We need a six-rotor drone for a company that inspects power lines and patrols forests for fire. They fly their own fleet and pay for every repair, so one person must be able to swap a broken arm in the field in five minutes, without tools. Plan on 150 a year, and keep the build cost under €6,000 without batteries.

It's the 1,600 mm class, measured between opposite motors. It has to lift 5 kg and stay within 25 kg all up, because that's what their permit allows. With only its own camera aboard I want 0.7 hours in the air, drawing 2.5 kW from a 44.4 V supply. Their packs stay: 6S, 22 Ah, 200 x 90 x 55 mm, 2 kg each. Their payloads bolt to four M4 on a 100 mm square under the belly. Taken apart by hand, every piece must fit a van bay of 900 x 850 x 600 mm. It flies in light rain and takes a landing at 1.5 m/s at full mass. The camera must look straight down, 25 degrees above the horizon and 140 degrees to either side. If one motor dies, the drone comes down under power and doesn't just fall. While the crew handle the packs the motors must stay dead, whatever the software does.

Remember who we are: a small machining and plastics shop with two assemblers. Nobody here lays up carbon and we have no oven for it, so anything in carbon has to come ready-made.

# The design

## What 25 kg and 0.7 hours ask for

Full mass is 25 kg, or 245 N, so each of six rotors carries 41 N in hover. If one motor dies, its opposite is throttled back and four rotors carry 61 N each.

One pack holds 22.2 V x 22 Ah = 488 Wh. Four give 1.95 kWh, and nine tenths of that at 2.5 kW lasts 0.70 h. Two packs would save 4 kg and still last only about 0.5 h. Six would weigh 12 kg and leave 8 kg for the whole airframe once the payload is aboard. So it is four packs, two in series and two strings in parallel, for 44.4 V. I budget 11 kg for the empty aircraft and 19 kg ready to fly.

## Rotors as large as the spacing allows

With opposite motors 1,600 mm apart, neighbours stand 800 mm apart. A 30 inch propeller (762 mm) leaves 38 mm between tips; a 32 inch one (813 mm) would overlap. A 28 inch one has 13% less disc and needs about 7% more power.

At full mass the ideal power is 41 N x 6.05 m/s = 248 W a rotor. At an estimated 70% rotor efficiency and 2,250 rpm that is 1.5 N m, against 2.4 N m rated. An 8114 outrunner of 100 rpm/V gives 0.0955 N m/A x 50 A = 4.8 N m at its peak, about 4.7 after friction, so it drives the propeller directly. I size the structure for 135 N a rotor. That thrust needs about 4.9 N m by the same ratio, so it is a ceiling.

Pitching at 2 rad/s at 4,000 rpm puts up to 9.4 N m of gyroscopic moment on a two-blade rotor (2 x 0.0056 kg m² x 419 x 2). The motor's two 6801 bearings are 19 mm apart and see about 500 N each, against a static rating near 900 N.

## Arms that come off by hand

An arm that folds down keeps the leads whole, but about 560 mm of it would hang from a hinge only 370 mm above the ground. A broken one would also need tools and rewiring. So each arm plugs in. A 44 mm spigot enters its socket by 40 mm, and an M56 x 1.5 collar draws it home in about nine turns. A 4 mm key enters its slot 20 mm before the flange seats, the thread catches at 13 mm and the contacts meet at 8.4 mm, so the connector never does the aligning. The key sits on alternate sides for the two rotor directions, so an arm of the wrong hand will not enter with its motor upright.

The arm is a bought carbon tube, tapering from 49 to 30.4 mm with a 1.5 mm wall. Where the spigot's tail ends inside it, the moment is 135 N x 441 mm = 60 N m and the stress about 25 MPa. At the spigot's seal groove, its thinnest ring, 68 N m gives 36 MPa in 6061.

## Keeping the arm's moment out of the plastic

A hull laid up in carbon could carry the arms by itself, but 150 a year by hand fits neither our people nor the cost aim. A moulded plastic hull is affordable and too soft to hold six arms true. So I bond a 7075 root tube, 44 x 1 mm, into each socket and run it inward to a split aluminium clamp at radius 144 mm. The hull's stub and the clamp then work as a couple 142 mm apart: 135 N x 520 / 142 = 490 N at the clamp and 630 N at the stub. The clamps stand between a floor and a deck, both 3 mm phenolic laminate, and tie them into one frame.

The hull is rotationally moulded PA6 with a 3 mm wall. That process makes a hollow body with six hollow stubs in one piece, where an injection mould could not draw its core. Moulded walls stray, so the stubs are bored to 52 mm afterwards. The hatch is formed ASA sheet.

## Pods

At 900 a year the motor pods justify an injection mould, in PA6-GF30. The neck carries 135 N x 68 mm = 9.2 N m, which is 8 MPa where it enters the tube, and about 16 MPa with the gyroscopic moment on top. Two 2.4 mm gussets tie the neck to the motor's well. Plastic traps heat, so the motor stands on an aluminium plate and the speed controller's fins stand out through the cover into the rotor's wash. Steel sleeves carry the motor screws' preload.

## Packs, wiring and the stop

The packs lie two by two on a laminate tray under two straps, and lift out through the hatch. The tray's six posts are aluminium; in brass they would weigh 29 g more. Hover draws 2,500 / 44.4 = 56 A, shared by two strings with a 150 A fuse each. Six motors at 50 A make 300 A, which is allowed for seconds only. On the power board each arm has its own fuse, two switch transistors in series and a plug. Each arm's leads run inside the root tube and the coupling to the pod. The camera's own leads pass round its yoke in the open.

With one transistor an arm, one that failed closed would leave its arm live while packs go in. So a latching button at the tail turns off the first transistor of every arm, and the radio receiver's switched output the second, with the flight board in neither path. Either stop alone kills all six arms, and both are set while packs go in. The receiver's output must start at stop and hold its state if the link drops; the parts list doesn't ask for that yet.

At full mass an arm draws about 76 / 6 = 13 A. In a transistor of 2.4 milliohms when hot that makes 0.4 W, so the second six add 2.4 W. That warms the board's 240 cm² by about 10 K, and by about twice as much with a motor dead.

## Legs that spring on landing

Two bent arches of 20 x 2 mm 7075 tube carry two skids. Standing at 25 kg, a leg sees 61 N x 292 mm = 18 N m, or 39 MPa. A hole for a bolt would sit where this moment is highest, so the arches are clamped and undrilled. The clamps bolt through the belly into the aluminium arm clamps above.

Those arm clamps are 10 mm thick; at 12 mm the six would weigh 77 g more. A leg bends for good at about twelve times its standing load, 750 N. Taking that alone, it presses 750 N x 415 / 111 = 2.8 kN into one arm clamp's foot. On 100 mm² that is 28 MPa, and 6061 yields at about 240. That covers the foot alone: the 6 mm bridge between the clamp's archway and its bore also bends, and its stress has to be worked out before release.

## Payload and camera

Four posts under the belly carry a plate with four M4 studs on the 100 mm square. The camera hangs below it on silicone dampers, so that rotor vibration reaches it softened. Its hollow-shaft motors drive directly. A 60 g camera that is 2 mm out of balance needs 0.0012 N m, against 0.012 N m rated in tilt. The pan motor turns about the vertical and has 0.035 N m, mainly for friction. The camera's housings and yoke are sintered PA12, because 150 a year does not pay for moulds.

## Building and repair

The floor goes in through the 324 mm hatch opening with its posts. Boards, arm clamps, root tubes, deck and tray follow. Arms are built on the bench. Each half of an arm connector comes out at the mouth of its coupling. Pod and tube are bonded, so a cracked tube means a complete spare arm. Arches and skids are bonded too, and come off as one unit with eight screws; a bent leg scraps the unit.

## Check against the brief

- 1,600 mm class: met, 1,601 mm at the rotors.
- 25 kg with 5 kg payload: missed. The budget gives 24 kg, but my estimate with the nylon hull is 20.5 kg ready to fly, so 25.5 kg. The pieces make 19.95 kg of it, and the wiring about 0.5 kg: 8 m of arm leads at 40 g/m, 1 m of mains at 90 g/m and the thin leads. The thin arm clamps and aluminium tray posts are already counted. How hull, couplings or legs can lose another half kilogram and still bear their loads has to be worked out, and the model doesn't have it. Until the weighed aircraft is down to 20 kg, payload stops at whatever its weight leaves under 25 kg, 4.5 kg by my estimate.
- Lifting 5 kg: met in thrust, with about three times the full weight in peak thrust.
- 0.7 h at 2.5 kW: to be tested. At 20.5 kg the ideal power is 1.10 kW, so 44% overall efficiency is enough.
- 44.4 V, their packs, their payload pattern: met. A payload that takes the camera's place also removes the laser altimeter.
- Van bay: met by each piece alone. The body is 790 x 740 x 515 mm; an arm with its propeller turned across is about 600 x 762 mm.
- Arm swap in five minutes: no tools needed; time to be tested.
- Landing at 1.5 m/s: to be tested. I estimate no permanent set in the legs up to 1.7 m/s; the bridges of the arm clamps above them are still to be worked out.
- Light rain: to be tested. The hatch has a foam ring and each coupling an O-ring. The pods are open and drain, relying on varnished windings and a potted controller, and the camera's motors have no seals. Those motors need seals or a cover, and the drive motors' order must name the varnish.
- Camera angles: met in movement, 90 degrees down, 30 up and 160 either way. Two legs cross the view on each side, the altimeter's housing stands in it toward the ends of pan, the front propellers cross it when the camera looks up, and the rigid fork does not steady roll. This stays open: the buyer must say whether such a picture serves, or legs, altimeter and camera have to be placed anew to clear the view, and a roll motor added.
- One motor dead: thrust is enough at peak, 61 N a rotor against about 128 N. Lasting torque is 61 / 41 x 1.5 = 2.2 N m against 2.4 N m rated, too close on an estimated efficiency, so the motors' heating on the way down has to be worked out; control to be tested. Heading will probably be lost, and the flight software needs a control law for that.
- Motors dead during pack handling: met by the circuit, with the button latched and the radio at stop. Each of an arm's two transistors cuts it off alone, so one that fails closed leaves the arm dead. Before every flight the crew try each stop by itself. First, with the button latched and everyone clear, they set the radio to run. Then they set it back to stop and one of them releases the button, which takes a hand under the propellers. A speed controller sounds its motor when it gets current, so a motor that sounds betrays a failed transistor, and the drone stays on the ground. So that no hand is there when a second transistor has failed, they also try the radio's stop after every landing, before anyone comes near: set to stop for some seconds and back to run, it must make all six motors sound again. A motor that stays silent has kept its current, and its arm counts as live until the packs are out. Then the radio goes to stop. With a live arm, someone must still reach under the propellers to latch the button. That hazard is open until a second stop, besides the radio's, can be worked from outside them, which the model doesn't have.
- €6,000: not costed. The moulded hull, formed hatch, bought carbon tubes and bent aluminium legs serve it.
- Pod stiffness: I estimate that the motor tilts 0.5 degrees at peak thrust, the price of a plastic pod.

design.py (build123d, millimetres) builds the pieces and their assembly, and ends with product, the parts list, where each made piece names the folder of its shop programs. Its other words: bodies: what moves as one, the first standing still; joins: how the copies of a body hold; joints: a tree, each at 0 in the pose drawn; after: joints that move first; holds_by: the pair that keeps a setting, or hand, or load; stops: copies that meet at the end of a range; cables: drawn only; order: each copy with the way it comes from, and how far; show: about six seconds of the product at work; comes_out: pulls right out; carries: the load of its use; yearly: how many are made in a year; spec: the ratings, loads, sizes and flows of such a product; drives: what moves each axis; tools: tool points with their payload; balances: it walks, flies, swims or balances. Part 1 of 3:

FILE: design.py
"""Hexacopter for inspection and patrol: moulded shell, six plug-in arms, 30 inch propellers, 12S supply, pan and tilt camera."""

import math
from functools import cache

from build123d import *


# ---- Airframe. The nose is -y. s is measured along an arm from the aircraft's axis.
ARM_COUNT, ARM_Z, DIHEDRAL, MOTOR_S = 6, 350, 4, 806
BLADE_ANGLES = (109, 97, 87, 91, 91, 77)

# Shell and hatch
SHELL_WALL, BELLY_Z, SHOULDER_Z = 3, 298, 427
LIP_R, LIP_BAND_Z, LIP_Z, LIP_LEAD, OPENING_R = 174, 430, 440, 18, 162  # above its sealing band the lip leans in, and leads the seal on
WAIST, WAIST_R, SHOULDER = (199, 358), 130, (187, SHOULDER_Z)
HULL = [(180, BELLY_Z, 35), (*WAIST, WAIST_R), (*SHOULDER, 5), (LIP_R + 0.1, SHOULDER_Z, 2), (LIP_R, LIP_BAND_Z, 4),
        (LIP_R - (LIP_Z - LIP_BAND_Z) * math.tan(math.radians(LIP_LEAD)), LIP_Z, 4)]  # radius, height, corner radius
STUB = [(161, 67, 53, 3.2), (176, 64, 51, 3.2), (191, 58, 48, 3.2), (206, 50, 43, 3), (221, 41, 38, 2.6), (236, 32, 31, 2.1),
        (251, 28.5, 28.5, 2), (266, 28, 28, 2), (281, 28, 28, 2), (296, 28, 28, 2), (311, 28, 28, 2)]  # s, half width, half height, fullness
STUB_END, STUB_BLEND, STUB_BORE, STUB_BORE_L = 296, 6, 52, 20  # 1 of stock a side cleans up a moulded wall that strays by 0.6
HATCH_WALL, HATCH_H, HATCH_KNEE, HATCH_EDGE_R, HATCH_EDGE_TURN = 2.3, 61, (157, 36), 35, 66  # 3 sheet, as formed
CHANNEL_ANGLES, CHANNEL_AT, CHANNEL_TILT, CHANNEL_L, CHANNEL_W, CHANNEL_DEPTH, CHANNEL_FLANK = (52, 128, 232, 308), (110, 39), 12, 156, 28, 3.5, 50  # the flanks lie flat enough for formed sheet
CROWN_R, MOAT_R, CROWN_Z, CROWN_TOP = 45, 45, 53, 60.5
GASKET_R, GASKET_T, GASKET_Z = (172.2, 178.8), 6, 2  # inside the skirt; it wedges on the lip, which squeezes its lower edge by 27% all round
VENT_D, VENT_H, VENT_M, VENT_L, VENT_BORE, VENT_HOLE = 32, 2.5, 12, 10, 5, 12.4

# Two swing-bolt latches draw the hatch's rim down on the shoulder
PLATE_W, PLATE_L, PLATE_T, PLATE_R, PLATE_PITCH, PLATE_HOLE = 24, 16, 2.5, 3, (17, 10), 2.8
BACKING_W, BACKING_L = 23, 15
KEEPER_Z, SHELL_FLAT, HATCH_FLAT, HATCH_SEAT_TILT = 409, 0.6, 1, 26
BOLT_H, BOLT_L, PIN_D, PIN_PRESS, EAR_W, EAR_R, EAR_HEEL, EAR_GAP, EAR_SLOT = 7.5, 50, 2, 0.02, 10, 3, 6, 3.4, 6
FORK_Y, FORK_H, FORK_FLOOR, FORK_SINK = (3, 7), 12, 6, 7
THUMB_D, THUMB_L, THUMB_NOSE = 9, 8, 1.5  # its 90 degree nose enters the fork's countersink, so that the bolt can't swing out
LOCK_RING, NUT_TRAVEL, CLIP = (5, 1.5), 2.75, (2.3, 6, 0.6)  # a nylon ring in the nut drags on the thread, and a DIN 6799 clip keeps the nut on

# Centre frame
FLOOR_R, FLOOR_T, DECK_R, DECK_T, WELL = 153.5, 3, 160, 3, (207, 188)
TRIM_L, TRIM_GRIP, TRIM_WALL = (150, 50), 6, 1.2  # at the packs' ends and sides; the soft noses take up their scatter
CLAMP_R, CLAMP_T, CLAMP_W, CLAMP_GAP, CAP_H, CLAMP_SCREW_Y, CLAMP_HEAD_H = 144, 10, 60, 0.4, 26, 26, 21  # screws to 2 N m; the gap shuts before the tube yields
FOOT_W, FOOT_SCREW_Y, ARCHWAY_W, ARCHWAY_TOP, CLAMP_CORNER = 50, 19, 26, 28, 5
SADDLE_TAPS, POST_SINK = (14, 13), 5  # depths of the M4 above and the M5 below; seat of a stud's head
STUDS = {"Tray stud": 9, "Board stud": 6}  # M3, pressed into the floor: each post screws on and off from above
BELLY_SLEEVE_D, FLANGED_SLEEVE_D, SLEEVE_PLAY = 8, 7, 0.1  # steel sleeves carry the preload of every loaded screw through the nylon
ROOT_D, ROOT_WALL, ROOT_S = 44, 1, 135
TRAY, TRAY_T, TRAY_POST, TRAY_PITCH, PAD_T, PAD_HOLE = (200, 186), 2.5, 35, (152, 156), 2, 8  # the hatch clears the packs by 10, for tolerance and swelling
TRAY_SINK = 6.72  # for ISO 10642 M3: no head stands up under the pouch cells
PACK, PACK_EDGE, STRAP_X, STRAP_W, STRAP_T, STRAP_LAP, FUSE = (200, 90, 55), 4, 40, 25, 1.5, 45, (15, 54, 14)
INLET_PITCH, INLET, INLET_PINS, INLET_SCREWS, HAND_HOLE_Y = (252, 108), (16, 30), 14, 38, 124  # QS8
POWER_BOARD, POWER_AT, POWER_PITCH, BOARD_T, BOARD_POST = (132, 92), (0, 32), (122, 82), 1.6, 10
FLIGHT_BOARD, FLIGHT_AT, FLIGHT_PITCH = (84, 68), (0, -74), (75, 59)
LINK, LINK_AT, RECEIVER, RECEIVER_AT = (36, 54, 14), (-99, -34), (24, 42, 10), (98, -30)
SINK, FIN, FIN_COUNT, LINK_SCREW_Y, SINK_SCREW_Y = (50, 76, 2.5), (1.2, 12), 6, 20, 33  # under the belly, in the rotors' wash: 147 cm2, 12 K at the link's 6 W
AERIAL_AT, OUTLET_AT, OUTLET_D, OUTLET_L, OUTLET_FLANGE, OUTLET_PLUG = [(-26, 104), (26, 104)], (0, -27), 12, 13, (16, 3), (12, 18)  # the payload's socket
LAMP_AT, LAMP_L, BUTTON_BELOW, BUTTON_L = (0, 195.5, 367), 18, 10, 20  # on the tail's waist; the button sits so many degrees under the lamp
SENSOR_X, MAIN_Z, WIRE_Z = 105, 328, 330
ARM_PORTS = [(57.5, 0, 0), (44, 37.5, 90), (-44, 37.5, 90), (-57.5, 0, 180), (-44, -37.5, 270), (44, -37.5, 270)]  # XT60 sockets on the power board: middle of the pins, way of the mouth
XT60_PINS, XT60_H, XT60_L = 7.2, 4.2, 25  # pitch, height of the axis, length with the plug
MAIN_TERMINALS, TERMINAL_H = [((side * 7, 8), (side * 7, -8)) for side in (1, -1)], 8  # M5 screw terminals: plus, minus
POWER_PORTS = {"flight A": (-22, -41), "flight B": (22, -41), "radio stop": (11, -41), "payload": (-22, 41), "link": (22, 41), "lamp": (11, 41), "stop": (-11, 41)}
FLIGHT_PORTS = {"power A": (-28, 29), "power B": (-19.5, 29), "motor 3": (-11.5, 29), "motor 2": (-3.5, 29), "gimbal": (5, 29), "altimeter": (15, 29), "current 1": (25, 29),
                "motor 5": (-27, -29), "button": (-16, -29), "motor 6": (27, -29), "current 2": (-37, 12), "motor 4": (-37, 2), "link": (-37, -9),
                "motor 1": (37, 13), "receiver": (37, 3.5), "satellite": (37, -9)}

# Arm coupling: 44 H7/f7 spigot, M56 x 1.5 collar
SPIGOT_D, SPIGOT_PLAY, SPIGOT_L, SPIGOT_BORE, FLANGE_D, FLANGE_T, TAIL_L, TAIL_BORE = 44, 0.04, 40, 38.5, 54, 5, 50, 40
THREAD_D, THREAD_P, SOCKET_NOSE, SOCKET_L, SOCKET_D, GLUE = 56, 1.5, 14, 68, 47.5, 0.15
CARRIER_BORE, CARRIER_D, CARRIER_T, CARRIER_SCREW_Y, LEDGE_BORE, LEDGE_T = 40, 39, 3, 16.2, 26, 4
# One headed pin clocks the socket in its stub and is the spigot's key; two more lock the tube at each end, and hold the motor upright within 0.4 degrees.
# The key enters its slot 20 before the flange seats, the collar's thread 13, the contacts 8.4.
KEY_D, KEY_L, KEY_HEAD, KEY_Z, KEY_SLOT_W, KEY_SLOT_L, KEY_LEAD = 4, 5.7, (6, 1.6), -8, 4.06, 21, 2
TAIL_PIN_Z, POD_PIN_Z = 34, 20  # from the tube's ends
CORD, GROOVE_W, SEAL_GROOVE, DRAG_GROOVE = 1.5, 2, (41.6, -6), (51, 28)  # O-ring grooves in spigot and collar: diameter, middle. Both rings run on plain faces only
COLLAR_D, COLLAR_RING, COLLAR_TAIL_D, COLLAR_L, COLLAR_THREAD_L, COLLAR_BORE, COLLAR_GAP = 62, 20, 54, 33, 10, 54.4, 1
PLUG, PLUG_PINS, PLUG_PIN_L, PLUG_GAP, PLUG_SUNK = (22, 13, 19), 11, 9, 0.6, 10  # XT90 (2+2); the pins lie inside the spigot, and each half floats 0.2 on two shoulder screws

# Arm, pod and drive; the pod's origin is where the motor's axis meets the arm's
TUBE_D, TUBE_WALL, TUBE_TIP_BORE, NECK_X, POD_SPIGOT_L = (49, 30.4), 1.5, 27, 68, 40
POD_R, RIM, SKIRT, POD_BOTTOM, POD_WALL = 62.5, (55, 28), (60.4, -18), -28, 2
WELL_R, WEB_Z, SKIRT_BORE, NECK_BLEND, NECK_ROOT_R = (48.5, 50.5), (5, 8), 58.6, 2, 2
RIB_Y, RIB_T, RIB_DRAFT, RIB_HEEL, RIB_TOE_X = 13, 2.4, 0.5, (-52, -14), -35  # two gussets tie the neck to well and web; thickness at the web
HEAT_D, HEAT_T, SHAFT_HOLE, LEAD_AT, LEAD_SLOT, DRAIN_R, DRAIN_D = 88, 2, 20, (28, 16), (15, 6), 46, 3
AIR_R, AIR_D, AIR_ANGLES, AIR_SLOT, AIR_SLOT_X = 31, 10, (165, 210, 300, 345), (30, 3), (-29, -22)  # air for the motor's underside
COVER_SCREWS, COVER_SCREW_R, COVER_SEAT_Z, BOSS_D, PILOT_D = (0, 135, 225), 40, -10, 6.4, 2.3
ESC, ESC_FIN, ESC_LUG_Y, ESC_LUG_T, ESC_Z = (32, 66, 16), (1.2, 8), 38, 2.5, -10  # its fins stand out of the cover, in the wash: 85 cm2, 35 K at 10 W
MOTOR_D, MOTOR_H, MOTOR_PCD, PROP_PCD, PROP_PILOT, SLOTS, POLES = 89, 37.5, 35, 23, 10, 36, 42  # 8114 outrunner
BEARING_Z = (4, 23)  # two 6801
HUB_D, HUB_T, WASHER_D, WASHER_T = 42, 5.4, 32, 2.5
BLADE = [(12, 34, 5, 0, 17), (35, 38, 5, 6, 19), (60, 58, 5, 18, 26), (90, 73, 5, 21, 32), (135, 72, 4.9, 17, 33), (190, 64, 4.7, 13, 31),
         (250, 53, 4.3, 10, 27), (310, 40, 3.5, 8, 21), (355, 29, 2.6, 7, 15), (374, 22, 2.1, 7, 11), (381, 13, 1.7, 7, 6)]  # radius, chord, thickness, pitch angle, leading edge
FOIL, TRAILING_EDGE = [(0.03, 0.45), (0.12, 0.82), (0.32, 1), (0.65, 0.72), (1, 0)], 1  # share of chord, share of thickness

# Landing gear
LEG_D, LEG_WALL, LEG_FLAT, LEG_BENDS, LEG_Y, LEG_END = 20, 2, 80, [(420, 22), (195, 68)], 180, 16
SHOE, SHOE_BAR, SHOE_GAP, SHOE_WEB, LEG_CAP, CAP_SCREW_Y = (24, 38, 16), (14, 5), 0.2, 3, (16, 12), 14.5  # the arch is clamped, and has no hole: it bears 25 kg at 1.7 m/s
SKID_D, SKID_WALL, SKID_L, SKID_EYE_D, TEE_PLUG_L, TEE_BORE, SKID_CAP_L, SKID_CAP_END = 15, 1, 782, 21, 30, 11, 16, 4

# Belly mount, camera and altimeter
PAYLOAD_PITCH, PAYLOAD_POST, PAYLOAD_STUD, PAYLOAD_WAY, MOUNT_T, DAMPER_H, DAMPER_NECK = 100, 30, 8, 14, 2.5, 15, 8  # payload face: four free M4 on a 100 square
MOUNT_W, MOUNT_Y, DAMPER_X, DAMPER_Y, MOUNT_WAIST, MOUNT_CORNER = 160, (-116, 60), 70, (-106, 20), 54, 9
GIMBAL_Y, CAMERA_Z, PAN_D, PAN_H, PAN_PCD, TILT_D, TILT_H, TILT_PCD = -98, 184, 33, 18, 19, 24, 9.5, 13
CAMERA_D, CAMERA_W, CAMERA_WALL, CAMERA_EDGE, LID_T, LID_SCREW = 48, 34, 2, 5, 5, (3, 16)
LENS_D, LENS_Y, GLASS_D, GLASS_T, SENSOR = 27, -26.5, 20, 1.5, (20, 14, 22)
CHEEK_D, YOKE_W, YOKE_R, YOKE_ARM, YOKE_SEAT, SPINE_W, AXLE_D = 28, 60, (27, 35), 16, 3, 18, 8
SHROUD_Y = -2  # the tilt motor's shroud ends here, in lands of 1.4
IDLER_X, IDLER_W, IDLER_SEAT = 28, 5, 16.03  # 688 bearing, bonded in a bored seat
CONE, CONE_SCREW_R, LIDAR, CONTROL, CONTROL_Y = [(43, 0), (38, -36), (28, -64)], 36, (35, 21, 13), (44, 26, 7), -60
PAN_STOP_R, PAN_STOP, PAN_LUG = 20.5, (4.5, 20), (4, 23)  # they meet at 168 degrees either way
LARGE_WASHER_T = 1  # ISO 7093, and the sleeves' flanges

# Satellite receiver
MAST_X, MAST_FOOT_Z, MAST_D, MAST_WALL, MAST_TOP_Z, MAST_GRIP, MAST_HOLE, PUCK_D, PUCK_H = 214, 414, 5, 1, 506, 12, 11, 52, 9  # the hole passes the lead's plug
MAST_FOOT_D, MAST_HEAD_D, MAST_HEAD_L, MAST_FLANGE_T, PUCK_SCREW_PCD, PUCK_SOCKET = 18, 22, 16, 2, 16.6, (5, 10, 6)

# ---- Sizes that follow from those
FLOOR_Z = BELLY_Z + SHELL_WALL
BAY_Z = FLOOR_Z + FLOOR_T
CLAMP_Z = ARM_Z + CLAMP_R * math.tan(math.radians(DIHEDRAL))
SADDLE_H, DECK_Z = CLAMP_Z - BAY_Z, CLAMP_Z + CAP_H
TRAY_Z, BOARD_Z = BAY_Z + TRAY_POST, BAY_Z + BOARD_POST
PACK_Z, TIER = TRAY_Z + TRAY_T + PAD_T, PACK[2] + PAD_T
FACE_S = STUB_END + SOCKET_NOSE
TUBE_S = FACE_S + FLANGE_T
TUBE_L = MOTOR_S - NECK_X - TUBE_S
TUBE_TAPER = (TUBE_D[0] - TUBE_D[1]) / 2 / TUBE_L
TUBE_BORE = [*((TUBE_D[0] / 2 - TUBE_WALL - TUBE_TAPER * z, z) for z in (0, TUBE_L - 2 * POD_SPIGOT_L)), (TUBE_TIP_BORE / 2, TUBE_L - POD_SPIGOT_L), (TUBE_TIP_BORE / 2, TUBE_L)]
POD_SPIGOT_R = TUBE_TIP_BORE / 2 - 0.1
SEAT_Z = SOCKET_NOSE - SPIGOT_L - 2  # where the socket's bore ends
SOCKET_LEDGE_Z, SPIGOT_LEDGE_Z = SEAT_Z - CARRIER_T - 1, PLUG_SUNK + 5 + CARRIER_T - SPIGOT_L  # the faces that the carriers lie on
ROOT_L = STUB_END + SOCKET_LEDGE_Z - LEDGE_T - ROOT_S
PLUG_S = FACE_S - SPIGOT_L + PLUG_SUNK - PLUG_GAP
MOTOR_Z = WEB_Z[1] + HEAT_T
PROP_Z = MOTOR_Z + MOTOR_H + HUB_T / 2
MOUNT_Z = BELLY_Z - LARGE_WASHER_T - PAYLOAD_POST - MOUNT_T
CARRY_Z = MOUNT_Z - DAMPER_H - MOUNT_T
YOKE_TOP = CARRY_Z - PAN_H - CAMERA_Z

UP, DOWN = (Align.CENTER, Align.CENTER, Align.MIN), (Align.CENTER, Align.CENTER, Align.MAX)
FLIP, ALONG_X, ALONG_Y, CUT = Rot(180, 0, 0), Rot(0, 90, 0), Rot(-90, 0, 0), Mode.SUBTRACT


def polar(r, angle):
    return r * math.cos(math.radians(angle)), r * math.sin(math.radians(angle))


def grid(pitch, at=(0, 0)):
    return [(at[0] + i * pitch[0] / 2, at[1] + j * pitch[1] / 2) for i in (-1, 1) for j in (-1, 1)]


def ring(pcd, count, start=0):
    return [polar(pcd / 2, start + 360 * k / count) for k in range(count)]


SPOKES = [Rot(0, 0, 360 * k / ARM_COUNT) for k in range(ARM_COUNT)]
ARMS = [spoke * Pos(0, 0, ARM_Z) * Rot(0, -DIHEDRAL, 0) for spoke in SPOKES]
PODS = [arm * Pos(MOTOR_S, 0, 0) for arm in ARMS]
KEYS = [arm * ALONG_X * Rot(0, 0, 90 + 180 * (k % 2)) for k, arm in enumerate(ARMS)]  # one hand has its key on the left, the other on the right
ENDS = [Rot(0, 0, 0), Rot(0, 0, 180)]  # nose, tail

FOOT_HOLES = [tuple((spoke * Pos(CLAMP_R, side * FOOT_SCREW_Y)).position)[:2] for spoke in SPOKES for side in (-1, 1)]
SHOE_X, LEG_TOP_Y = FOOT_HOLES[3]  # the leg bolts go into the root saddles
SKID_Z, LEG_TOP_Z = SKID_EYE_D / 2, BELLY_Z - SHOE[2]
LEG_H = math.hypot(LEG_Y - LEG_TOP_Y, LEG_TOP_Z - SKID_Z)
LEG_LEAN = math.degrees(math.atan2(LEG_Y - LEG_TOP_Y, LEG_TOP_Z - SKID_Z))
KNEE = polar(LEG_BENDS[0][0] - LEG_BENDS[1][0], LEG_BENDS[0][1])
SKID_X = LEG_FLAT + KNEE[1] + LEG_BENDS[1][0]
LEG_SHIN = LEG_H - LEG_END - (LEG_BENDS[0][0] - KNEE[0])
PAD_HOLES = [(side * TRAY_PITCH[0] / 2, (TRAY_PITCH[1] - PACK[1]) / 2) for side in (-1, 1)]
PAYLOAD_HOLES = grid((PAYLOAD_PITCH, PAYLOAD_PITCH))
DAMPERS = [(side * DAMPER_X, y) for side in (-1, 1) for y in DAMPER_Y]
TRAY_POSTS = [(i * TRAY_PITCH[0] / 2, j * TRAY_PITCH[1] / 2) for i in (-1, 1) for j in (-1, 0, 1)]
POWER_POSTS, FLIGHT_POSTS = grid(POWER_PITCH, POWER_AT), grid(FLIGHT_PITCH, FLIGHT_AT)
POSTS = TRAY_POSTS + POWER_POSTS + FLIGHT_POSTS
SENSOR_Y = (INLET_PITCH[1] + INLET_PINS) / 2
LINK_HOLES, SINK_HOLES, CARRIER_HOLES = ([(0, -y), (0, y)] for y in (LINK_SCREW_Y, SINK_SCREW_Y, CARRIER_SCREW_Y))
PUCK_HOLES, PAN_STOP_AT = ring(PUCK_SCREW_PCD, 2), (0, GIMBAL_Y + PAN_STOP_R)
PAN_HOLES, TILT_HOLES, CONE_HOLES, MOTOR_HOLES, PROP_HOLES = ring(PAN_PCD, 3, 30), ring(TILT_PCD, 2), ring(2 * CONE_SCREW_R, 3, 90), ring(MOTOR_PCD, 4, 45), ring(PROP_PCD, 4, 45)

# The flats for the latches: x across, y up the wall, z out of it
WALL_TILT = math.degrees(math.atan2(WAIST[0] - SHOULDER[0], SHOULDER[1] - WAIST[1]))
SHELL_SEAT = Pos(0, -WAIST[0] + (KEEPER_Z - WAIST[1]) * math.tan(math.radians(WALL_TILT)), KEEPER_Z) * Rot(90 - WALL_TILT, 0, 0) * Pos(0, 0, -SHELL_FLAT)
DOME_R = (HATCH_KNEE[0] ** 2 + (HATCH_H - HATCH_KNEE[1]) ** 2) / (2 * (HATCH_H - HATCH_KNEE[1]))
EDGE_CENTRE = (HATCH_KNEE[0] * (1 - HATCH_EDGE_R / DOME_R), HATCH_KNEE[1] - HATCH_EDGE_R * (1 - (HATCH_H - HATCH_KNEE[1]) / DOME_R))
HATCH_SEAT = Pos(0, -EDGE_CENTRE[0], EDGE_CENTRE[1]) * Rot(90 - HATCH_SEAT_TILT, 0, 0) * Pos(0, 0, HATCH_EDGE_R - HATCH_FLAT)
HATCH = Pos(0, 0, SHOULDER_Z)
_seat = (SHELL_SEAT.inverse() * HATCH * HATCH_SEAT).position
EAR_H = (BOLT_H - _seat.Z) / math.cos(math.radians(HATCH_SEAT_TILT - WALL_TILT))
PIVOT_Y = _seat.Y + EAR_H * math.sin(math.radians(HATCH_SEAT_TILT - WALL_TILT))
PIVOT = SHELL_SEAT * Pos(0, PIVOT_Y, BOLT_H)
LAMP = Pos(LAMP_AT) * ALONG_Y
BUTTON = LAMP * Pos(0, 0, -WAIST_R) * Rot(-BUTTON_BELOW, 0, 0) * Pos(0, 0, WAIST_R)


def half(*points):
    """The half section of a round piece, as (radius, height) corners."""
    with BuildSketch(Plane.XZ) as section:
        with BuildLine():
            Polyline(*points, close=True)
        make_face()
    return section.sketch


def holes(places, d):
    with BuildSketch(mode=Mode.PRIVATE) as circles:
        with Locations(*places):
            Circle(d / 2)
    return circles.sketch


def drills(places, length):
    """Holes through a wall, each along the z of its place."""
    return [place * Solid.make_cylinder(d / 2, length, Plane.XY.offset(-length / 2)) for place, d in places]


def plate(sketch, thickness):
    with BuildPart() as part:
        extrude(sketch, thickness)
    return part.part


def turned(*points):
    with BuildPart() as part:
        revolve(half(*points), Axis.Z)
    return part.part


# ======== Shell and hatch

def hull_section(inset):
    corners = HULL + [(-r, z, radius) for r, z, radius in reversed(HULL)]
    with BuildSketch(Plane.YZ) as section:
        with BuildLine():
            Polyline([corner[:2] for corner in corners], close=True)
        make_face()
        for r, z, radius in corners:
            fillet(section.vertices().sort_by_distance((r, z, 0))[0], radius)
        if inset:
            offset(amount=-inset)
        split(bisect_by=Plane.YZ)
    return section.sketch


def stub_section(k, inset):
    (s, wide, high, n), before, after = STUB[k], STUB[max(k - 1, 0)], STUB[min(k + 1, len(STUB) - 1)]
    wide, high = (size - inset * math.hypot(1, (after[i] - before[i]) / (after[0] - before[0])) for i, size in ((1, wide), (2, high)))
    points = [Vector(s, wide * c, high * d) for c, d in (polar((abs(u) ** n + abs(v) ** n) ** (-1 / n), 270 + 15 * i) for i, (u, v) in enumerate(ring(2, 24, 270)))]
    return Face(Wire([Edge.make_spline(points, periodic=True, parameters=list(range(25)))]))


@cache
def hull(inset=0):
    """The closed body with its six stubs, as it leaves the mould; with an inset, the room inside."""
    with BuildPart() as stub:
        loft([stub_section(k, inset) for k in range(len(STUB))])
    with BuildPart() as body:
        revolve(hull_section(inset), Axis.Z)
        add([arm * stub.part for arm in ARMS])
        roots = [e for e in body.edges().filter_by(GeomType.BSPLINE) if all(math.hypot(p.X, p.Y) < WAIST[0] + 5 for p in (e @ 0, e @ 1))]
        fillet(roots, STUB_BLEND + inset)
        with Locations([end * SHELL_SEAT * Pos(0, 0, -inset) for end in ENDS]):
            Box(44, 80, 5, align=UP, mode=CUT)
    return body.part


def make_shell():
    with BuildPart() as shell:
        add(hull())
        add(hull(SHELL_WALL), mode=CUT)
        with Locations((0, 0, SHOULDER_Z)):
            Cylinder(OPENING_R, 20, align=UP, mode=CUT)
        with Locations([arm * Pos(STUB_END, 0, 0) * ALONG_X for arm in ARMS]):
            add(turned((0, -STUB_BORE_L), (STUB_BORE / 2, -STUB_BORE_L), (STUB_BORE / 2, 0), (THREAD_D, 0), (THREAD_D, 30), (0, 30)), mode=CUT)
        add(drills([(Pos(x, y, BELLY_Z), d) for places, d in BELLY_HOLES for x, y in places], 3 * SHELL_WALL), mode=CUT)
        extrude(Pos(0, 0, BELLY_Z) * link_window(), SHELL_WALL + 1, both=True, mode=CUT)
        add(drills(WALL_HOLES, 5 * SHELL_WALL), mode=CUT)
    return shell.part


def link_window():
    """The data link stands through floor and belly, on its heat sink."""
    with BuildSketch() as window:
        with Locations(LINK_AT):
            RectangleRounded(LINK[0] + 1, LINK[1] + 1, 3.5)
    return window.sketch


BELLY_HOLES = [(FOOT_HOLES, BELLY_SLEEVE_D + SLEEVE_PLAY), (PAYLOAD_HOLES, FLANGED_SLEEVE_D + SLEEVE_PLAY), (AERIAL_AT, 6.5), ([OUTLET_AT], OUTLET_D + 0.2),
               ([(LINK_AT[0] + x, LINK_AT[1] + y) for x, y in SINK_HOLES], 3.4)]
WALL_HOLES = [*((end * SHELL_SEAT * Pos(x, y), PLATE_HOLE) for end in ENDS for x, y in grid(PLATE_PITCH)), (LAMP, 8.2), (BUTTON, 12.2), (Pos(MAST_X, 0, MAST_FOOT_Z - 10), MAST_HOLE),
              *((key * Pos(STUB_BORE / 2, 0, STUB_END + KEY_Z) * ALONG_X, KEY_HEAD[0] + 0.05) for key in KEYS)]
HATCH_HOLES = [*((end * HATCH_SEAT * Pos(x, y), PLATE_HOLE) for end in ENDS for x, y in grid(PLATE_PITCH)), (Pos(0, 0, CROWN_TOP), VENT_HOLE)]


def dome(inset):
    with BuildSketch(Plane.XZ) as section:
        with BuildLine():
            top = ThreePointArc((-HATCH_KNEE[0], HATCH_KNEE[1]), (0, HATCH_H), HATCH_KNEE)
            edge = JernArc(top @ 1, top % 1, HATCH_EDGE_R, -HATCH_EDGE_TURN)
            skirt = PolarLine(edge @ 1, 25, direction=edge % 1)
            mirror([edge, skirt], Plane.YZ)
            Line(skirt @ 1, (-(skirt @ 1).X, (skirt @ 1).Y))
        make_face()
        if inset:
            offset(amount=-inset)
        split(bisect_by=Plane.YZ)
    with BuildPart() as body:
        revolve(section.sketch, Axis.Z)
    return body.part


@cache
def hatch_form(inset=0):
    """The dome with its four channels, crown and two flats; with an inset, the tool that it is formed over."""
    grow, spread = inset / math.cos(math.radians(CHANNEL_FLANK)), math.tan(math.radians(CHANNEL_FLANK))
    with BuildPart() as sunk:
        for angle in CHANNEL_ANGLES:
            with BuildSketch(Plane(Rot(0, 0, angle) * Pos(CHANNEL_AT[0], 0, CHANNEL_AT[1]) * Rot(0, CHANNEL_TILT, 0) * Pos(0, 0, -inset))):
                Rectangle(CHANNEL_L, CHANNEL_W + 2 * (grow - inset * spread))
            extrude(amount=20, taper=-CHANNEL_FLANK)
        with Locations((0, 0, CROWN_Z - 3)):
            Cone(MOAT_R + grow, MOAT_R + grow + 15 * spread, 15, align=UP)
        add(dome(inset + CHANNEL_DEPTH), mode=CUT)
    with BuildPart() as body:
        add(dome(inset))
        add(sunk.part, mode=CUT)
        rise = CROWN_TOP - inset - CROWN_Z + 3
        with Locations((0, 0, CROWN_Z - 3)):
            Cone(CROWN_R + 3 * spread - grow, CROWN_R + (3 - rise) * spread - grow, rise, align=UP)
        with Locations([end * HATCH_SEAT * Pos(0, 0, -inset) for end in ENDS]):
            Box(60, 30, 5, align=UP, mode=CUT)
    return body.part


def make_hatch():
    with BuildPart() as hatch:
        add(hatch_form())
        add(hatch_form(HATCH_WALL), mode=CUT)
        split(bisect_by=Plane.XY)
        add(drills(HATCH_HOLES, 4 * HATCH_WALL), mode=CUT)
    return hatch.part


def make_hatch_gasket():
    with BuildSketch() as outline:
        Circle(GASKET_R[1])
        Circle(GASKET_R[0], mode=CUT)
    return plate(outline.sketch, GASKET_T)


VENT = [(VENT_M / 2 - 1, -VENT_L), (VENT_M / 2, 1 - VENT_L), (VENT_M / 2, -2), (VENT_M / 2 - 0.8, -2), (VENT_M / 2 - 0.8, 0), (VENT_D / 2, 0), (VENT_D / 2, 1), (VENT_D / 2 - 1.5, VENT_H)]


def make_crown_vent():
    return turned(*VENT, (VENT_BORE / 2, VENT_H), (VENT_BORE / 2, -VENT_L))


def fitting_base():
    with BuildSketch() as base:
        RectangleRounded(PLATE_W, PLATE_L, PLATE_R)
        add(holes(grid(PLATE_PITCH), PLATE_HOLE), mode=CUT)
    return base.sketch


def make_hatch_bracket():
    """Two ears for the swing bolt."""
    with BuildPart() as bracket:
        extrude(fitting_base(), PLATE_T)
        with Locations((0, (EAR_HEEL - EAR_R) / 2)):
            Box(EAR_W, EAR_HEEL + EAR_R, EAR_H + EAR_R, align=UP)
        fillet(bracket.edges().filter_by(Axis.X).group_by(Axis.Z)[-1].sort_by(Axis.Y)[0], EAR_R)
        with Locations((0, 0, EAR_H - EAR_SLOT)):
            Box(EAR_GAP, PLATE_L, 2 * EAR_SLOT, align=UP, mode=CUT)
        with Locations(Pos(0, 0, EAR_H) * ALONG_X):
            Cylinder((PIN_D - PIN_PRESS) / 2, EAR_W, mode=CUT)
    return bracket.part


def make_latch_keeper():
    with BuildPart() as keeper:
        extrude(fitting_base(), PLATE_T)
        with Locations((0, sum(FORK_Y) / 2)):
            Box(EAR_W, FORK_Y[1] - FORK_Y[0], FORK_H, align=UP)
        with Locations((0, 0, FORK_FLOOR)):
            Box(EAR_GAP, PLATE_L, FORK_H, align=UP, mode=CUT)
        with Locations(Pos(0, FORK_Y[0], BOLT_H) * ALONG_Y):
            Cone(FORK_SINK / 2, 1, FORK_SINK / 2 - 1, align=UP, mode=CUT)
    return keeper.part


def make_backing_plate():
    with BuildSketch() as outline:
        RectangleRounded(BACKING_W, BACKING_L, 2)
        add(holes(grid(PLATE_PITCH), 2.5), mode=CUT)
    return plate(outline.sketch, PLATE_T)


NOSE_R, NUT_Y = FORK_SINK / 2 - THUMB_NOSE, FORK_Y[0] + THUMB_NOSE - THUMB_L
CLIP_Y = NUT_Y - NUT_TRAVEL - PIVOT_Y  # along the bolt, from its pivot
THUMB = [(THUMB_D / 2 - 0.5, 0), (THUMB_D / 2, 0.5), (THUMB_D / 2, THUMB_L - THUMB_D / 2 + NOSE_R), (NOSE_R, THUMB_L)]


def make_thumb_nut():
    return turned(*THUMB, (1.5, THUMB_L), (1.5, LOCK_RING[1]), (LOCK_RING[0] / 2 + 0.025, LOCK_RING[1]), (LOCK_RING[0] / 2 + 0.025, 0))


# ======== Centre frame

def make_floor_plate():
    with BuildPart() as floor:
        with BuildSketch():
            Circle(FLOOR_R)
            for places, d in BELLY_HOLES + [(POSTS, 3.4)]:
                add(holes(places, d), mode=CUT)
            add(link_window(), mode=CUT)
            with Locations((0, POWER_AT[1] + 4)):
                RectangleRounded(76, 84, 10, mode=CUT)
            with Locations((0, FLIGHT_AT[1] - 8)):
                RectangleRounded(56, 64, 10, mode=CUT)
        extrude(amount=FLOOR_T)
        with Locations(*POSTS):
            Cone(POST_SINK / 2, 0, POST_SINK / 2, align=UP, mode=CUT)
    return floor.part


def make_deck():
    with BuildSketch() as outline:
        Circle(DECK_R)
        RectangleRounded(*WELL, 4, mode=CUT)
        with PolarLocations(CLAMP_R, ARM_COUNT):
            with GridLocations(0, 2 * CLAMP_SCREW_Y, 1, 2):
                Circle(4.5 / 2, mode=CUT)
        with Locations(*grid(INLET_PITCH)):
            RectangleRounded(INLET[0] + 0.4, INLET[1] + 0.4, 2.2, mode=CUT)
            with GridLocations(0, INLET_SCREWS, 1, 2):
                Circle(3.4 / 2, mode=CUT)
        with GridLocations(0, 2 * HAND_HOLE_Y, 1, 2):
            SlotOverall(60, 30, mode=CUT)
    return plate(outline.sketch, DECK_T)


def make_battery_tray():
    """On six posts; each strap lies in a notch of both edges."""
    with BuildPart() as tray:
        with BuildSketch():
            RectangleRounded(*TRAY, 6)
            with GridLocations(2 * STRAP_X, 2 * PACK[1] + 10, 2, 2):
                RectangleRounded(STRAP_W + 5, 10, 2.5, mode=CUT)
            with GridLocations(56, 76, 2, 2):
                RectangleRounded(42, 56, 10, mode=CUT)
            add(holes(TRAY_POSTS, 3.4), mode=CUT)
        extrude(amount=TRAY_T)
        with Locations([(x, y, TRAY_T) for x, y in TRAY_POSTS]):
            Cone(0, TRAY_SINK / 2, TRAY_SINK / 2, align=DOWN, mode=CUT)
    return tray.part


def sink_section():
    with BuildSketch() as profile:
        Rectangle(SINK[0], SINK[2], align=(Align.CENTER, Align.MAX))
        with GridLocations((SINK[0] - FIN[0]) / (FIN_COUNT - 1), 0, FIN_COUNT, 1):
            Rectangle(FIN[0], SINK[2] + FIN[1], align=(Align.CENTER, Align.MAX))
    return profile.sketch


def make_link_heat_sink():
    with BuildPart() as sink:
        extrude(Plane.XZ * sink_section(), SINK[1] / 2, both=True)
        for places, d in ((LINK_HOLES, 3.4), (SINK_HOLES, 3)):
            extrude(holes(places, d), -SINK[2], mode=CUT)
    return sink.part


def make_battery_pad():
    """Stuck under each pack against slipping; the holes clear the tray's screws."""
    with BuildSketch() as outline:
        RectangleRounded(PACK[0] - 2 * PACK_EDGE, PACK[1] - 2 * PACK_EDGE, 6)
        add(holes(PAD_HOLES, PAD_HOLE), mode=CUT)
    return plate(outline.sketch, PAD_T)


def saddle_outline():
    """Across the arm and up, about the tube's axis."""
    right = [(ARCHWAY_W / 2, -ARCHWAY_TOP), (ARCHWAY_W / 2, -SADDLE_H), (FOOT_W / 2, -SADDLE_H), (FOOT_W / 2, -ARCHWAY_TOP), (CLAMP_W / 2, -CLAMP_HEAD_H), (CLAMP_W / 2, -CLAMP_GAP / 2)]
    with BuildSketch() as outline:
        Polygon(*right, *((-y, z) for y, z in reversed(right)), align=None)
        fillet([v for v in outline.vertices() if abs(v.Y + ARCHWAY_TOP) < 0.1], CLAMP_CORNER)
    return outline.sketch


def make_root_saddle():
    with BuildPart() as saddle:
        extrude(Plane.YZ * saddle_outline(), CLAMP_T / 2, both=True)
        with Locations(Rot(0, 90 - DIHEDRAL, 0)):
            Cylinder(ROOT_D / 2, 3 * CLAMP_T, mode=CUT)
        with GridLocations(0, 2 * CLAMP_SCREW_Y, 1, 2):
            Cylinder(2, SADDLE_TAPS[0], align=DOWN, mode=CUT)
            Cylinder(1.65, SADDLE_TAPS[0] + 3, align=DOWN, mode=CUT)
        with Locations([(0, side * FOOT_SCREW_Y, -SADDLE_H) for side in (-1, 1)]):
            Cylinder(2.5, SADDLE_TAPS[1], align=UP, mode=CUT)
            Cylinder(2.1, SADDLE_TAPS[1] + 3, align=UP, mode=CUT)
    return saddle.part


def make_root_cap():
    with BuildPart() as cap:
        with Locations((0, 0, CLAMP_GAP / 2)):
            Box(CLAMP_T, CLAMP_W, CAP_H - CLAMP_GAP / 2, align=UP)
        with Locations(Rot(0, 90 - DIHEDRAL, 0)):
            Cylinder(ROOT_D / 2, 3 * CLAMP_T, mode=CUT)
        with GridLocations(0, 2 * CLAMP_SCREW_Y, 1, 2):
            Cylinder(4.5 / 2, CAP_H, align=UP, mode=CUT)
    return cap.part


def tube(d, wall, length):
    with BuildPart() as part:
        Cylinder(d / 2, length, align=UP)
        Cylinder(d / 2 - wall, length, align=UP, mode=CUT)
    return part.part


def make_root_tube():
    return tube(ROOT_D, ROOT_WALL, ROOT_L)


def board(size, pitch):
    with BuildSketch() as outline:
        RectangleRounded(*size, 4)
        add(holes(grid(pitch), 3.2), mode=CUT)
    return plate(outline.sketch, BOARD_T)


def make_power_board():
    return board(POWER_BOARD, POWER_PITCH)


def make_flight_board():
    return board(FLIGHT_BOARD, FLIGHT_PITCH)


# ======== Arm coupling; outlines and bores as (radius, height), from the body outward

LEAD = 0.5
SOCKET_OUTSIDE = [(SOCKET_D / 2 - LEAD, -SOCKET_L), (SOCKET_D / 2, LEAD - SOCKET_L), (SOCKET_D / 2, 1 - STUB_BORE_L), (STUB_BORE / 2 - GLUE, 2 - STUB_BORE_L), (STUB_BORE / 2 - GLUE, 0),
                  (THREAD_D / 2, 0), (THREAD_D / 2, SOCKET_NOSE - 1), (THREAD_D / 2 - 1, SOCKET_NOSE)]
SOCKET_INSIDE = [(ROOT_D / 2 + GLUE + LEAD, -SOCKET_L), (ROOT_D / 2 + GLUE, LEAD - SOCKET_L), (ROOT_D / 2 + GLUE, SOCKET_LEDGE_Z - LEDGE_T), (LEDGE_BORE / 2, SOCKET_LEDGE_Z - LEDGE_T),
                 (LEDGE_BORE / 2, SOCKET_LEDGE_Z), (CARRIER_BORE / 2, SOCKET_LEDGE_Z), (CARRIER_BORE / 2, SEAT_Z), (SPIGOT_D / 2, SEAT_Z), (SPIGOT_D / 2, SOCKET_NOSE - 1.5), (SPIGOT_D / 2 + LEAD, SOCKET_NOSE)]
PILOT_R, TAIL_R = (SPIGOT_D - SPIGOT_PLAY) / 2, TUBE_BORE[0][0] - GLUE
TAIL_END_R, TAIL_PIN_R, KEY_FLOOR_R = TAIL_R - TUBE_TAPER * TAIL_L, TAIL_R - TUBE_TAPER * (TAIL_PIN_Z - KEY_HEAD[0] / 2), CARRIER_BORE / 2 - 0.4
SPIGOT_OUTSIDE = [(PILOT_R - LEAD, -SPIGOT_L), (PILOT_R, 1.5 - SPIGOT_L), (PILOT_R, 0), (FLANGE_D / 2, 0), (FLANGE_D / 2, FLANGE_T), (TAIL_R, FLANGE_T),
                  (TAIL_END_R, FLANGE_T + TAIL_L - LEAD), (TAIL_END_R - LEAD, FLANGE_T + TAIL_L)]
SPIGOT_INSIDE = [(CARRIER_BORE / 2 + LEAD, -SPIGOT_L), (CARRIER_BORE / 2, LEAD - SPIGOT_L), (CARRIER_BORE / 2, SPIGOT_LEDGE_Z), (LEDGE_BORE / 2, SPIGOT_LEDGE_Z), (LEDGE_BORE / 2, SPIGOT_LEDGE_Z + LEDGE_T),
                 (SPIGOT_BORE / 2, SPIGOT_LEDGE_Z + LEDGE_T), (SPIGOT_BORE / 2, FLANGE_T), (TAIL_BORE / 2, FLANGE_T + 2), (TAIL_BORE / 2, FLANGE_T + TAIL_L)]
KEY_PIN = [(KEY_D / 2 - 0.3, -KEY_L), (KEY_D / 2, 0.5 - KEY_L), (KEY_D / 2, 0), (KEY_HEAD[0] / 2, 0), (KEY_HEAD[0] / 2, KEY_HEAD[1])]
COLLAR_LIP = TUBE_S - STUB_END - COLLAR_GAP
COLLAR_OUTSIDE = [(COLLAR_D / 2 - 1, 0), (COLLAR_D / 2, 1), (COLLAR_D / 2, COLLAR_RING - 6), (COLLAR_D / 2 - 1.5, COLLAR_RING - 4.5), (COLLAR_D / 2 - 1.5, COLLAR_RING - 1), (COLLAR_D / 2 - 2.5, COLLAR_RING),
                  (COLLAR_TAIL_D / 2, COLLAR_RING), (COLLAR_TAIL_D / 2, COLLAR_L - 1), (COLLAR_TAIL_D / 2 - 1, COLLAR_L)]
COLLAR_RELIEF = (THREAD_D + 0.4, COLLAR_THREAD_L, SOCKET_NOSE - COLLAR_GAP + 0.5)  # diameter, from, to
COLLAR_INSIDE = [(THREAD_D / 2, 0), (THREAD_D / 2, COLLAR_THREAD_L), (COLLAR_RELIEF[0] / 2, COLLAR_THREAD_L), (COLLAR_RELIEF[0] / 2, COLLAR_RELIEF[2]), (COLLAR_BORE / 2, COLLAR_RELIEF[2]),
                 (COLLAR_BORE / 2, COLLAR_LIP), (TUBE_D[0] / 2 + 0.3, COLLAR_LIP), (TUBE_D[0] / 2 + 0.3, COLLAR_L)]


def make_arm_socket():
    with BuildPart() as socket:
        revolve(half(*SOCKET_OUTSIDE, *SOCKET_INSIDE[::-1]), Axis.Z)
        with Locations(Pos(0, 0, KEY_Z) * ALONG_X):
            Cylinder((KEY_D - PIN_PRESS) / 2, THREAD_D, align=UP, mode=CUT)
        extrude(Pos(0, 0, SOCKET_LEDGE_Z) * holes(CARRIER_HOLES, 2.5), -LEDGE_T, mode=CUT)
    return socket.part


def key_slot():
    """Along the spigot from its tip, and across; the mouth flares."""
    with BuildSketch() as slot:
        SlotOverall(2 * KEY_SLOT_L, KEY_SLOT_W)
        Polygon((-10, -KEY_SLOT_W / 2 - KEY_LEAD / 2), (0, -KEY_SLOT_W / 2 - KEY_LEAD / 2), (KEY_LEAD, -KEY_SLOT_W / 2), (KEY_LEAD, KEY_SLOT_W / 2),
                (0, KEY_SLOT_W / 2 + KEY_LEAD / 2), (-10, KEY_SLOT_W / 2 + KEY_LEAD / 2), align=None)
    return slot.sketch


def make_arm_spigot():
    d, z = SEAL_GROOVE
    with BuildPart() as spigot:
        revolve(half(*SPIGOT_OUTSIDE, *SPIGOT_INSIDE[::-1]), Axis.Z)
        revolve(half((d / 2, z - GROOVE_W / 2), (THREAD_D, z - GROOVE_W / 2), (THREAD_D, z + GROOVE_W / 2), (d / 2, z + GROOVE_W / 2)), Axis.Z, mode=CUT)
        extrude(Plane((KEY_FLOOR_R, 0, -SPIGOT_L), x_dir=(0, 0, 1), z_dir=(1, 0, 0)) * key_slot(), KEY_D, mode=CUT)
        with Locations(Pos(0, 0, FLANGE_T + TAIL_PIN_Z) * ALONG_X):
            Cylinder((KEY_D - PIN_PRESS) / 2, THREAD_D, mode=CUT)
        extrude(Pos(0, 0, SPIGOT_LEDGE_Z) * holes(CARRIER_HOLES, 2.5), LEDGE_T, mode=CUT)
    return spigot.part


def make_key_pin():
    return turned((0, -KEY_L), *KEY_PIN, (0, KEY_HEAD[1]))


def make_arm_collar():
    d, z = DRAG_GROOVE
    with BuildPart() as collar:
        revolve(half(*COLLAR_OUTSIDE, *COLLAR_INSIDE[::-1]), Axis.Z)
        with Locations((0, 0, z)):
            Cylinder(d / 2, GROOVE_W, mode=CUT)
    return collar.part


def make_plug_carrier():
    with BuildSketch() as outline:
        Circle(CARRIER_D / 2)
        add(holes(CARRIER_HOLES, 3.4), mode=CUT)
        RectangleRounded(PLUG[0] + 0.3, PLUG[1] + 0.3, 2.1, mode=CUT)
    return plate(outline.sketch, CARRIER_T)



def make_arm_tube():
    with BuildPart() as arm:
        revolve(half((TUBE_D[0] / 2, 0), (TUBE_D[1] / 2, TUBE_L), *TUBE_BORE[::-1]), Axis.Z)
        with Locations([Pos(0, 0, z) * ALONG_X for z in (TAIL_PIN_Z, TUBE_L - POD_PIN_Z)]):
            Cylinder(KEY_HEAD[0] / 2 + 0.025, 2 * TUBE_D[0], mode=CUT)
    return arm.part


@cache
def pod_outside():
    with BuildPart() as body:
        with BuildSketch(Plane.XZ):
            with BuildLine():
                Spline(SKIRT, (POD_R, 0), RIM, tangents=[(0.24, 1), (0, 1), (-0.55, 1)])
                Polyline(RIM, (0, RIM[1]), (0, SKIRT[1]), SKIRT)
            make_face()
        revolve(axis=Axis.Z)
        neck, spigot = TUBE_D[1] / 2, POD_SPIGOT_R
        with BuildSketch(Plane.XZ):  # the neck flares into the bowl
            with BuildLine():
                flare = TangentArc((-NECK_X, neck), (10 - NECK_X, neck + NECK_BLEND), tangent=(1, 0))
                Polyline(flare @ 1, (-WELL_R[0], neck + NECK_BLEND), (-WELL_R[0], 0), (-NECK_X - POD_SPIGOT_L, 0), (-NECK_X - POD_SPIGOT_L, spigot - 0.6), (1.5 - NECK_X - POD_SPIGOT_L, spigot), (-NECK_X, spigot), flare @ 0)
            make_face()
        revolve(axis=Axis.X)
        root = [e for e in body.edges().filter_by(GeomType.BSPLINE) if e.center().X < 0]
        fillet(root, NECK_ROOT_R)  # the rotor's whole thrust passes here
    return body.part


def web_openings(screw_hole):
    """What passes through both the pod's web and the heat plate."""
    with BuildSketch() as openings:
        Circle(SHAFT_HOLE / 2)
        add(holes(MOTOR_HOLES, screw_hole))
        with Locations(LEAD_AT):
            SlotOverall(*LEAD_SLOT, rotation=90)
    return openings.sketch


POD_BOSSES = [(polar(COVER_SCREW_R, angle), COVER_SEAT_Z) for angle in COVER_SCREWS] + [((0, side * ESC_LUG_Y), ESC_Z) for side in (-1, 1)]


@cache
def pod_well():
    """The motor's well, with the holes in its floor."""
    with BuildPart() as well:
        with Locations((0, 0, WEB_Z[1])):
            Cone(*WELL_R, RIM[1] - WEB_Z[1], align=UP)
        extrude(Pos(0, 0, WEB_Z[0]) * web_openings(FLANGED_SLEEVE_D + SLEEVE_PLAY), WEB_Z[1] - WEB_Z[0])
        extrude(Pos(0, 0, WEB_Z[0]) * holes(ring(2 * DRAIN_R, 4, 67.5), DRAIN_D), WEB_Z[1] - WEB_Z[0])
        extrude(Pos(0, 0, WEB_Z[0]) * holes([polar(AIR_R, angle) for angle in AIR_ANGLES], AIR_D), WEB_Z[1] - WEB_Z[0])
        for (x, y), z in POD_BOSSES:
            with Locations((x, y, z)):
                Cone(PILOT_D / 2, PILOT_D / 2 + 0.01 * (WEB_Z[1] - z), WEB_Z[1] - z, align=UP)
    return well.part


def pod_ribs():
    """One on each side of the cable way: they carry the rotor's moments across the groove, into the neck."""
    flank = lambda z: RIB_T / 2 + (z - WEB_Z[0]) * math.tan(math.radians(RIB_DRAFT))
    low, high = RIB_HEEL[1], RIM[1]
    with BuildPart() as ribs:
        with BuildSketch(Plane.YZ):
            with GridLocations(2 * RIB_Y, 0, 2, 1):
                Polygon((-flank(low), low), (flank(low), low), (flank(high), high), (-flank(high), high), align=None)
        extrude(amount=-POD_R)
        with BuildSketch(Plane.XZ):
            Polygon((-POD_R, low), RIB_HEEL, (RIB_TOE_X, WEB_Z[0]), (RIB_TOE_X, high), (-POD_R, high), align=None)
        extrude(amount=POD_R, both=True, mode=Mode.INTERSECT)
    return ribs.part


@cache
def pod_room():
    """The speed controller's room under the web, and the groove round the well."""
    with BuildPart() as room:
        revolve(half((0, SKIRT[1]), (SKIRT_BORE, SKIRT[1]), (SKIRT_BORE - 0.3, 0), (SKIRT_BORE - 0.5, 12), (RIM[0] - 0.5, RIM[1] - 4), (WELL_R[1] + POD_WALL - 0.4, RIM[1] - 4), (WELL_R[0] + POD_WALL - 0.2, WEB_Z[0]), (0, WEB_Z[0])), Axis.Z)
        for (x, y), z in POD_BOSSES:
            with Locations((x, y, z)):
                Cone(BOSS_D / 2 - 0.02 * (WEB_Z[0] - z), BOSS_D / 2, WEB_Z[0] - z, align=UP, mode=CUT)
        add(pod_ribs(), mode=CUT)
    return room.part


def pod_bore():
    """The cable way through the neck."""
    with BuildPart() as bore:
        with Locations(Pos(-NECK_X - POD_SPIGOT_L, 0, 0) * ALONG_X):
            Cone(10.9, 10.3, NECK_X + POD_SPIGOT_L - SKIRT_BORE + 4, align=UP)
    return bore.part

def make_motor_pod():
    with BuildPart() as pod:
        add(pod_outside())
        add(pod_room(), mode=CUT)
        add(pod_well(), mode=CUT)
        add(pod_bore(), mode=CUT)
        with Locations(Pos(-NECK_X - POD_PIN_Z, 0, 0) * ALONG_Y):
            Cylinder(KEY_D / 2 + 0.02, TUBE_D[1], mode=CUT)
    return pod.part


@cache
def cover_outside():
    with BuildPart() as body:
        with BuildSketch(Plane.XZ):
            with BuildLine():
                edge = TangentArc((POD_R - 15, POD_BOTTOM), SKIRT, tangent=(1, 0))
                Polyline(SKIRT, (SKIRT_BORE - 0.2, SKIRT[1]), (SKIRT_BORE - 0.4, SKIRT[1] + 3), (0, SKIRT[1] + 3), (0, POD_BOTTOM), edge @ 0)
            make_face()
        revolve(axis=Axis.Z)
    return body.part


@cache
def cover_room():
    with BuildPart() as room:
        with BuildSketch(Plane.XZ):
            with BuildLine():
                edge = TangentArc((POD_R - 15, POD_BOTTOM + POD_WALL), (SKIRT_BORE - 2.2, SKIRT[1] - 2), tangent=(1, 0))
                Polyline(edge @ 1, (SKIRT_BORE - 2, SKIRT[1] + 3), (0, SKIRT[1] + 3), (0, POD_BOTTOM + POD_WALL), edge @ 0)
            make_face()
        revolve(axis=Axis.Z)
    return room.part


def cover_posts():
    with BuildPart() as posts:
        with Locations([(*polar(COVER_SCREW_R, angle), POD_BOTTOM + 1) for angle in COVER_SCREWS]):
            Cone(5.6, 5, COVER_SEAT_Z - POD_BOTTOM - 1, align=UP)
    return posts.part


def cover_holes():
    with BuildPart() as cuts:
        with Locations([(*polar(COVER_SCREW_R, angle), POD_BOTTOM) for angle in COVER_SCREWS]):
            Cone(3.9, 3.3, COVER_SEAT_Z - POD_BOTTOM - POD_WALL, align=UP)
            Cylinder(1.6, COVER_SEAT_Z - POD_BOTTOM, align=UP)
        with Locations((-COVER_SCREW_R, 0, POD_BOTTOM)):
            Cylinder(DRAIN_D / 2, POD_WALL, align=UP)
        with BuildSketch(Plane.XY.offset(POD_BOTTOM)):
            with Locations([(x, 0) for x in AIR_SLOT_X]):
                SlotOverall(*AIR_SLOT, rotation=90)
            RectangleRounded(ESC[0] + 1, ESC[1] + 1, 3.5)
        extrude(amount=POD_WALL)
    return cuts.part


def make_pod_cover():
    with BuildPart() as cover:
        add(cover_outside())
        add(cover_room(), mode=CUT)
        add(cover_posts())
        add(cover_holes(), mode=CUT)
    return cover.part


def make_heat_plate():
    with BuildSketch() as outline:
        Circle(HEAT_D / 2)
        add(web_openings(4.5), mode=CUT)
        add(holes([polar(AIR_R, angle) for angle in range(75, 360, 45)], 16), mode=CUT)
        with Locations(LEAD_AT):  # the phase leads touch only the nylon
            SlotOverall(LEAD_SLOT[0] + 3, LEAD_SLOT[1] + 3, rotation=90, mode=CUT)
    return plate(outline.sketch, HEAT_T)


def blade_plane(row, hand):
    """Its x runs along the chord toward the leading edge, its y to the blade's upper side."""
    run, rise = polar(1, row[3])
    return Plane((row[0], 0, 0), x_dir=(0, hand * run, rise), z_dir=(hand, 0, 0))


def blade_section(row):
    _, chord, thick, pitch, nose = row
    upper = 0.5 + 0.2 * min(pitch / 7, 1)
    side = lambda share, way: [(nose - chord * u, way * (v * share * (thick - TRAILING_EDGE) + min(v / 0.6 + u, 1) * TRAILING_EDGE / 2)) for u, v in FOIL]
    points = [blade_plane(row, 1).from_local_coords(p) for p in [*side(upper, 1)[::-1], (nose, 0), *side(1 - upper, -1)]]
    steps = [*(-math.sqrt(u) for u, _ in FOIL[::-1]), 0, *(math.sqrt(u) for u, _ in FOIL)]
    return Face(Wire([Edge.make_spline(points, parameters=steps), Edge.make_line(points[-1], points[0])]))


@cache
def propeller_blade():
    with BuildPart() as blade:
        loft([blade_section(row) for row in BLADE])
    return blade.part


@cache
def propeller_blank():
    """30 x 10 inch, turning anticlockwise seen from above."""
    with BuildPart() as blank:
        with PolarLocations(0, 2):
            add(propeller_blade())
        Cylinder(HUB_D / 2, HUB_T)
    return blank.part


def make_propeller_ccw():
    with BuildPart() as propeller:
        add(propeller_blank())
        Cylinder(PROP_PILOT / 2, 2 * HUB_T, mode=CUT)
        with Locations(*PROP_HOLES):
            Cylinder(3.2 / 2, 2 * HUB_T, mode=CUT)
    return propeller.part


def make_propeller_cw():
    with BuildPart() as propeller:
        add(mirror(make_propeller_ccw(), Plane.XZ, mode=Mode.PRIVATE))
    return propeller.part


def make_propeller_plate():
    with BuildSketch() as outline:
        Circle(WASHER_D / 2)
        Circle(PROP_PILOT / 2 + 0.25, mode=CUT)
        add(holes(PROP_HOLES, 3.4), mode=CUT)
    return plate(outline.sketch, WASHER_T)


# ======== Landing gear

def make_leg_arch():
    with BuildPart() as arch:
        with BuildLine(Plane.XZ) as path:
            Line((-LEG_FLAT, 0), (LEG_FLAT, 0))
            for side in (-1, 1):
                point, way = (side * LEG_FLAT, 0), (side, 0)
                for radius, angle in LEG_BENDS:
                    bend = JernArc(point, way, radius, -side * angle)
                    point, way = bend @ 1, bend % 1
                PolarLine(point, LEG_SHIN, direction=way)
        with BuildSketch(Plane.XY.offset(LEG_END - LEG_H)):
            with Locations((-SKID_X, 0)):
                Circle(LEG_D / 2)
                Circle(LEG_D / 2 - LEG_WALL, mode=CUT)
        sweep(path=path.wire())
    return arch.part


CAP_HOLES, SHOE_HOLES = [(0, -CAP_SCREW_Y), (0, CAP_SCREW_Y)], [(-SHOE_X, 0), (SHOE_X, 0)]
SHOE_TAPS, SHOE_TAP_L = grid((2 * SHOE_X, 2 * CAP_SCREW_Y)), 10


def shoe_outline():
    with BuildSketch() as outline:
        with Locations(*SHOE_HOLES):
            RectangleRounded(*SHOE[:2], 2)
        Rectangle(2 * SHOE_X, SHOE_BAR[0])
        fillet([v for v in outline.vertices() if abs(abs(v.Y) - SHOE_BAR[0] / 2) < 0.1], 6)
    return outline.sketch


def make_leg_shoe():
    """It stays bolted under two root saddles, and seats an arch at both ends; the tube's axis is x."""
    with BuildPart() as shoe:
        extrude(Pos(0, 0, SHOE_GAP) * shoe_outline(), SHOE[2] - SHOE_GAP)
        Box(2 * SHOE_X - SHOE[0], SHOE[1], SHOE[2] - SHOE_BAR[1], align=UP, mode=CUT)
        with Locations(ALONG_X):
            Cylinder(LEG_D / 2, 2 * SHOE_X + SHOE[0], mode=CUT)
        for places, d, height in ((SHOE_HOLES, 5.5, SHOE[2]), (SHOE_HOLES, 10, SHOE[2] - SHOE_WEB), (SHOE_TAPS, 3.3, SHOE[2]), (SHOE_TAPS, 4, SHOE_TAP_L)):
            extrude(holes(places, d), height, mode=CUT)
    return shoe.part


def make_leg_cap():
    with BuildPart() as cap:
        with BuildSketch(Plane.XY.offset(SHOE_GAP)):
            RectangleRounded(LEG_CAP[0], SHOE[1], 2)
            add(holes(CAP_HOLES, 4.5), mode=CUT)
        extrude(amount=LEG_CAP[1] - SHOE_GAP)
        with Locations(ALONG_X):
            Cylinder(LEG_D / 2, LEG_CAP[0], mode=CUT)
    return cap.part


TEE_PLUG_R, TEE_TOP, TEE_FLOOR = LEG_D / 2 - LEG_WALL - GLUE, LEG_END + TEE_PLUG_L, LEG_END - 3
TEE = [(TEE_PLUG_R - 1, TEE_TOP), (TEE_PLUG_R, TEE_TOP - 1), (TEE_PLUG_R, LEG_END), (LEG_D / 2, LEG_END), (SKID_EYE_D / 2, LEG_END - 4), (SKID_EYE_D / 2, 0)]


def make_skid_tee():
    """A ball foot with the skid through it; its z runs up the leg."""
    with BuildPart() as tee:
        with BuildSketch(Plane.XZ):
            with BuildLine():
                Polyline((0, -SKID_EYE_D / 2), (0, TEE_FLOOR), (TEE_BORE / 2, TEE_FLOOR), (TEE_BORE / 2, TEE_TOP), *TEE)
                RadiusArc(TEE[-1], (0, -SKID_EYE_D / 2), SKID_EYE_D / 2)
            make_face()
        revolve(axis=Axis.Z)
        with Locations(Rot(LEG_LEAN, 0, 0) * ALONG_Y):
            Cylinder(SKID_D / 2 + GLUE, 2 * SKID_EYE_D, mode=CUT)
    return tee.part


def make_skid():
    return tube(SKID_D, SKID_WALL, SKID_L)
